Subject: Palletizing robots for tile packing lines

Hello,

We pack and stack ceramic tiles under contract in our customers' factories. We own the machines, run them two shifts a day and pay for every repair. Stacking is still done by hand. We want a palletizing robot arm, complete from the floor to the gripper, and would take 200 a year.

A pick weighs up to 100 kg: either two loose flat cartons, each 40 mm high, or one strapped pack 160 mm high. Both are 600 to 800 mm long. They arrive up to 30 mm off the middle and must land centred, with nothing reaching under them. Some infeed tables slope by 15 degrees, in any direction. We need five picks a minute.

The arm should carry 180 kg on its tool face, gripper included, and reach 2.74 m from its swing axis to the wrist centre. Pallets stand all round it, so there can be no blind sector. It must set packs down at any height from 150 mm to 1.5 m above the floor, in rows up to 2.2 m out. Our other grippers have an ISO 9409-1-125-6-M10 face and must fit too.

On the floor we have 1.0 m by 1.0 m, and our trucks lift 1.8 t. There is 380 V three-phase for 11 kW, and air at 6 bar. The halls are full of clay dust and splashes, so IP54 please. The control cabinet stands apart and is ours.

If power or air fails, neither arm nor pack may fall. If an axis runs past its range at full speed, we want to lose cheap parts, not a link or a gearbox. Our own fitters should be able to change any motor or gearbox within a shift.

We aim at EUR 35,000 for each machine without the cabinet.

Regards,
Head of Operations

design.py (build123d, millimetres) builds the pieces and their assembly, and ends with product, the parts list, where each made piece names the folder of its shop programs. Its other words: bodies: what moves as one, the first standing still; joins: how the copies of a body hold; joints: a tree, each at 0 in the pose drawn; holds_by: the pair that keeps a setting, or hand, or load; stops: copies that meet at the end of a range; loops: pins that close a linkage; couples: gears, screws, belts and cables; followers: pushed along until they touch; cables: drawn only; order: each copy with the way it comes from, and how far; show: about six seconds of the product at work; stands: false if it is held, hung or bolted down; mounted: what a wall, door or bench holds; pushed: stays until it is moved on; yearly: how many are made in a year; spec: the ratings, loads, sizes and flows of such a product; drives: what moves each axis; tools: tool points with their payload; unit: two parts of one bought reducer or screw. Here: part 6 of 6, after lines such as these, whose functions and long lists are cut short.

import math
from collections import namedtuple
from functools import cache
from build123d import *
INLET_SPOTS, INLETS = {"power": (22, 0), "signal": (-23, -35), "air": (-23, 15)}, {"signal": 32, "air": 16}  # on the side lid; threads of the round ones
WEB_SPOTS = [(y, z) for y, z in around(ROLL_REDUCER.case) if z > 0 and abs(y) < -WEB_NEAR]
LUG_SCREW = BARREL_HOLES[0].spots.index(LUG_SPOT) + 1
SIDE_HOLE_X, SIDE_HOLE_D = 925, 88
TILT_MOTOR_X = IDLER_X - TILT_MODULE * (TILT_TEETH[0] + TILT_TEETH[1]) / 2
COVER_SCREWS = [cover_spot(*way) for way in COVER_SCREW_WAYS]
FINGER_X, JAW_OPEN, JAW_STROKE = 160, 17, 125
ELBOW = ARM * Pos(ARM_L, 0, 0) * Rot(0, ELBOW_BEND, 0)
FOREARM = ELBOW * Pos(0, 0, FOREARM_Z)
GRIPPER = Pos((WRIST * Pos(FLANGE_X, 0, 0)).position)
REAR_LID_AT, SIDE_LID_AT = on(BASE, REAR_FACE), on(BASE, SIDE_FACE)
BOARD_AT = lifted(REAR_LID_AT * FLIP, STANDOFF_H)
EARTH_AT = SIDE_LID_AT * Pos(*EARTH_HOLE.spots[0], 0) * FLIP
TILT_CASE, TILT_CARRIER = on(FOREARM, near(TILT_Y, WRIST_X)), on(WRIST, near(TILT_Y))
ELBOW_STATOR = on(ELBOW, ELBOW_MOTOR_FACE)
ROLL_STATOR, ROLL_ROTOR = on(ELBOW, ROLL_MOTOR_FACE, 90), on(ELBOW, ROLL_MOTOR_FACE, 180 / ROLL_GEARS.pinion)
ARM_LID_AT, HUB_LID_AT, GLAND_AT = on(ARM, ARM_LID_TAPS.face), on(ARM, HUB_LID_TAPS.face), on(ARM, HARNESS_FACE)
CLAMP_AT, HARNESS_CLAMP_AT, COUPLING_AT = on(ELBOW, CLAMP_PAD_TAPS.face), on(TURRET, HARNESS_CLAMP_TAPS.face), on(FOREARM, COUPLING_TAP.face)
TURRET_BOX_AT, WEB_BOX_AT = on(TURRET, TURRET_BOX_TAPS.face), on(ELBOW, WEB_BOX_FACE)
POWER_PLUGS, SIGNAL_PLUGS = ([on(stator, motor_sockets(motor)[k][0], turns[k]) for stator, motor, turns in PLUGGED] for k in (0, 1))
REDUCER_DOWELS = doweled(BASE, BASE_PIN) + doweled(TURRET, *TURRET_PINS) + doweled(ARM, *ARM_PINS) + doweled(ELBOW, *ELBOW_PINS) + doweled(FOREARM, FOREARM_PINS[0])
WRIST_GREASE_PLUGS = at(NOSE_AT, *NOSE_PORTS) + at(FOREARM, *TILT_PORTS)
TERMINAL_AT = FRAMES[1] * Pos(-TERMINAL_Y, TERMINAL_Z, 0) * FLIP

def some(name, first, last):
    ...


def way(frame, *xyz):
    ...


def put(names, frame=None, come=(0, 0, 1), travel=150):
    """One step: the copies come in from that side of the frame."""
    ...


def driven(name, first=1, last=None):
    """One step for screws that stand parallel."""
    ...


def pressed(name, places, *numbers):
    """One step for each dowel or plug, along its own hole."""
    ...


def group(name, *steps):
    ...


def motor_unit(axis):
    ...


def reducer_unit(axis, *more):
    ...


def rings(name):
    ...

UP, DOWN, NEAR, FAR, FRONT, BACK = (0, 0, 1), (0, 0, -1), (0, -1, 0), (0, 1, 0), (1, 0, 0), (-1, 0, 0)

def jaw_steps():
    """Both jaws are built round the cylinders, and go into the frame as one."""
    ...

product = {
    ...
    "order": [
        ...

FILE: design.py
        group("forearm", put("Forearm"), *pressed("Wrist grease plug", WRIST_GREASE_PLUGS, 3, 4), *pressed("Reducer dowel", REDUCER_DOWELS, 8),
              put("@tilting body", FOREARM, DOWN, 250), put(some("Wrist dowel", 1, 2), FOREARM, NEAR, 70), put(reducer_unit("Tilt", "Tilt input shaft"), TILT_CASE, travel=70), driven("Tilt case screw"), driven("Tilt carrier screw"),
              put("Wrist plug-2", FOREARM, FAR, 90), put("Line clamp-1", FOREARM, FAR, 20), driven("Fork clamp screw"),
              put(rings("Fork"), FOREARM, FAR, 40), put("Trunnion", FOREARM, FAR, 70), driven("Trunnion screw"), put("Lead grommet", FOREARM, FAR, 25), put("Twist coupling", FOREARM, FAR, 20), driven("Coupling screw"),
              put("@tilt motor", FOREARM, NEAR, 240), driven("Plate screw"), {"put": ["Wrist plug-1"], "path": [way(FOREARM, SIDE_HOLE_X - TILT_MOTOR_X + 74, 0, 0), way(FOREARM, 0, -170, 0)]},
              put("@idler", FOREARM, NEAR, 30), put(["Tilt pinion", "Tilt wheel"], FOREARM, NEAR, 30), put(some("Gear washer", 1, 3), FOREARM, NEAR, 10), driven("Gear screw"), driven("Idler screw"),
              put("Wrist cover-1", FOREARM, NEAR, 50), driven("Cover screw", 1, len(COVER_SCREWS)), put("Far wrist cover", FOREARM, FAR, 50), driven("Cover screw", len(COVER_SCREWS) + 1),
              put("Line gland", FOREARM, FAR, 15), put("Line clamp-2", FOREARM, FAR, 20), driven("Line clamp screw", 1, 1),
              group("roll tube", put("Roll tube"), put("Roll O-ring", FOREARM, FRONT, 10)),
              group("roll unit", put(reducer_unit("Roll")), put("@roll tube", FOREARM, FRONT, 210)),
              group("roll gear", put("Roll centre gear"), put("Roll wheel", FOREARM, BACK, 50), driven("Roll wheel screw"), put(rings("Roll"), FOREARM, BACK, 25)),
              put("@roll unit", FOREARM, BACK, 60), driven("Roll carrier screw"), put("@roll gear", FOREARM, BACK, 160)),
        put("@forearm", FOREARM, FRONT, 210), driven("Roll case screw", 1, LUG_SCREW - 1), driven("Roll case screw", LUG_SCREW + 1),
        {"put": [f"Roll case screw-{LUG_SCREW}"], "path": [way(ELBOW, -140, 0, 0), way(ELBOW, 0, 250, 0)]}, put("Roll bore screw", ELBOW, BACK, 200),
        *[{"put": [f"Roll web screw-{k + 1}"], "path": [way(ELBOW, -165, 0, 0), way(ELBOW, 0, 4 * y, 0)]} for k, (y, _) in enumerate(WEB_SPOTS)],
        put("Roll needle bearing", ELBOW, BACK, 90), put("Roll pinion seal", ELBOW, BACK, 30), put("Pillar", WEB_BOX_AT, travel=20), put("Elbow box", WEB_BOX_AT, travel=20), driven("Box screw", 4, 5),
        group("roll motor", put(motor_unit("Roll")), put("Roll pinion", ROLL_STATOR, DOWN, 70), driven("Roll pinion screw")), put("@roll motor", ROLL_STATOR), driven("Roll motor screw"),
        group("elbow motor", put(motor_unit("Elbow")), put("Elbow input gear", ELBOW_STATOR, DOWN, 90), driven("Elbow input screw")), put("@elbow motor", ELBOW_STATOR), driven("Elbow motor screw"),
        *pressed("Motor plug", POWER_PLUGS, 1, 2, 3, 4), *pressed("Encoder plug", SIGNAL_PLUGS, 1, 2, 3, 4), put("Conduit clamp", CLAMP_AT, travel=20), driven("Clamp screw"),
        put("Arm lid", ARM_LID_AT, travel=20), driven("Arm lid screw", 1, 6), put("Grommet", ARM_LID_AT, travel=20),
        group("battery lid", put("Battery lid"), put("Standoff", BOARD_AT, travel=10), put("Battery board", BOARD_AT, travel=10), driven("Board screw")),
        put("@battery lid", REAR_LID_AT, travel=40), put(some("Lid screw", 1, 4), REAR_LID_AT, travel=15),
        group("connector plate", put("Connector plate"), put([f"{name.capitalize()} inlet" for name in INLET_SPOTS], SIDE_LID_AT, travel=25), driven("Inlet screw"),
              put([f"{name.capitalize()} inlet nut" for name in INLETS], SIDE_LID_AT, DOWN, 20),
              driven("Earth screw"), put("Earth terminal", EARTH_AT, travel=15), put("Earth washer", EARTH_AT, travel=15), put("Earth nut", EARTH_AT, travel=15)),
        put("@connector plate", SIDE_LID_AT, travel=30), put(some("Lid screw", 5, 8), SIDE_LID_AT, travel=15),
        *jaw_steps(),
        group("gripper", put("Tie frame"), put(["Side tube", "Middle tube"], GRIPPER, BACK, 20), put("End frame", GRIPPER, BACK, 20), put("Deck", GRIPPER, travel=20),
              put("Weld nut", GRIPPER, DOWN, 10), put("Neck tube", GRIPPER, travel=20), put("Neck flange", GRIPPER, travel=20), put("Air valve", GRIPPER, travel=15), driven("Valve screw"),
              put("Line clamp-3", GRIPPER, travel=20), driven("Line clamp screw", 2, 2), put("Press pad", GRIPPER, DOWN, 15),
              put("@jaws", GRIPPER, travel=620), put("Hinge shaft", GRIPPER, FRONT, 400), put("Hinge washer", GRIPPER, FRONT, 10),
              driven("Hinge screw", 1, 2), driven("Hinge screw", 3, 4), put("Terminal box", TERMINAL_AT, travel=10), driven("Strap screw")),
        put("Tool dowel", GRIPPER, DOWN, 20), put("@gripper", GRIPPER, DOWN, 40), driven("Neck screw"),
    ],
    "show": [
        {"move": {"left grip": JAW_STROKE}, "seconds": 0.5},
        {"move": {"shoulder": -25, "elbow": 5, "tilt": 20}, "seconds": 1.2},
        {"move": {"swing": -85, "twist": 90}, "seconds": 1.4},
        {"move": {"shoulder": -5, "elbow": 30, "tilt": -25, "roll": 12}, "seconds": 1},
        {"move": {"left grip": 0, "roll": 0}, "seconds": 0.5},
        {"move": {"shoulder": -25, "elbow": 5, "tilt": 20}, "seconds": 0.8},
        {"move": {"swing": 0, "twist": 0, "shoulder": 0, "elbow": 0, "tilt": 0}, "seconds": 1.4},
    ],
    "stands": False, "mounted": ["Floor plate-1"],
    "spec": {"grams": 1400000, "volts": 380, "watts": 11000, "ip": 54},
}
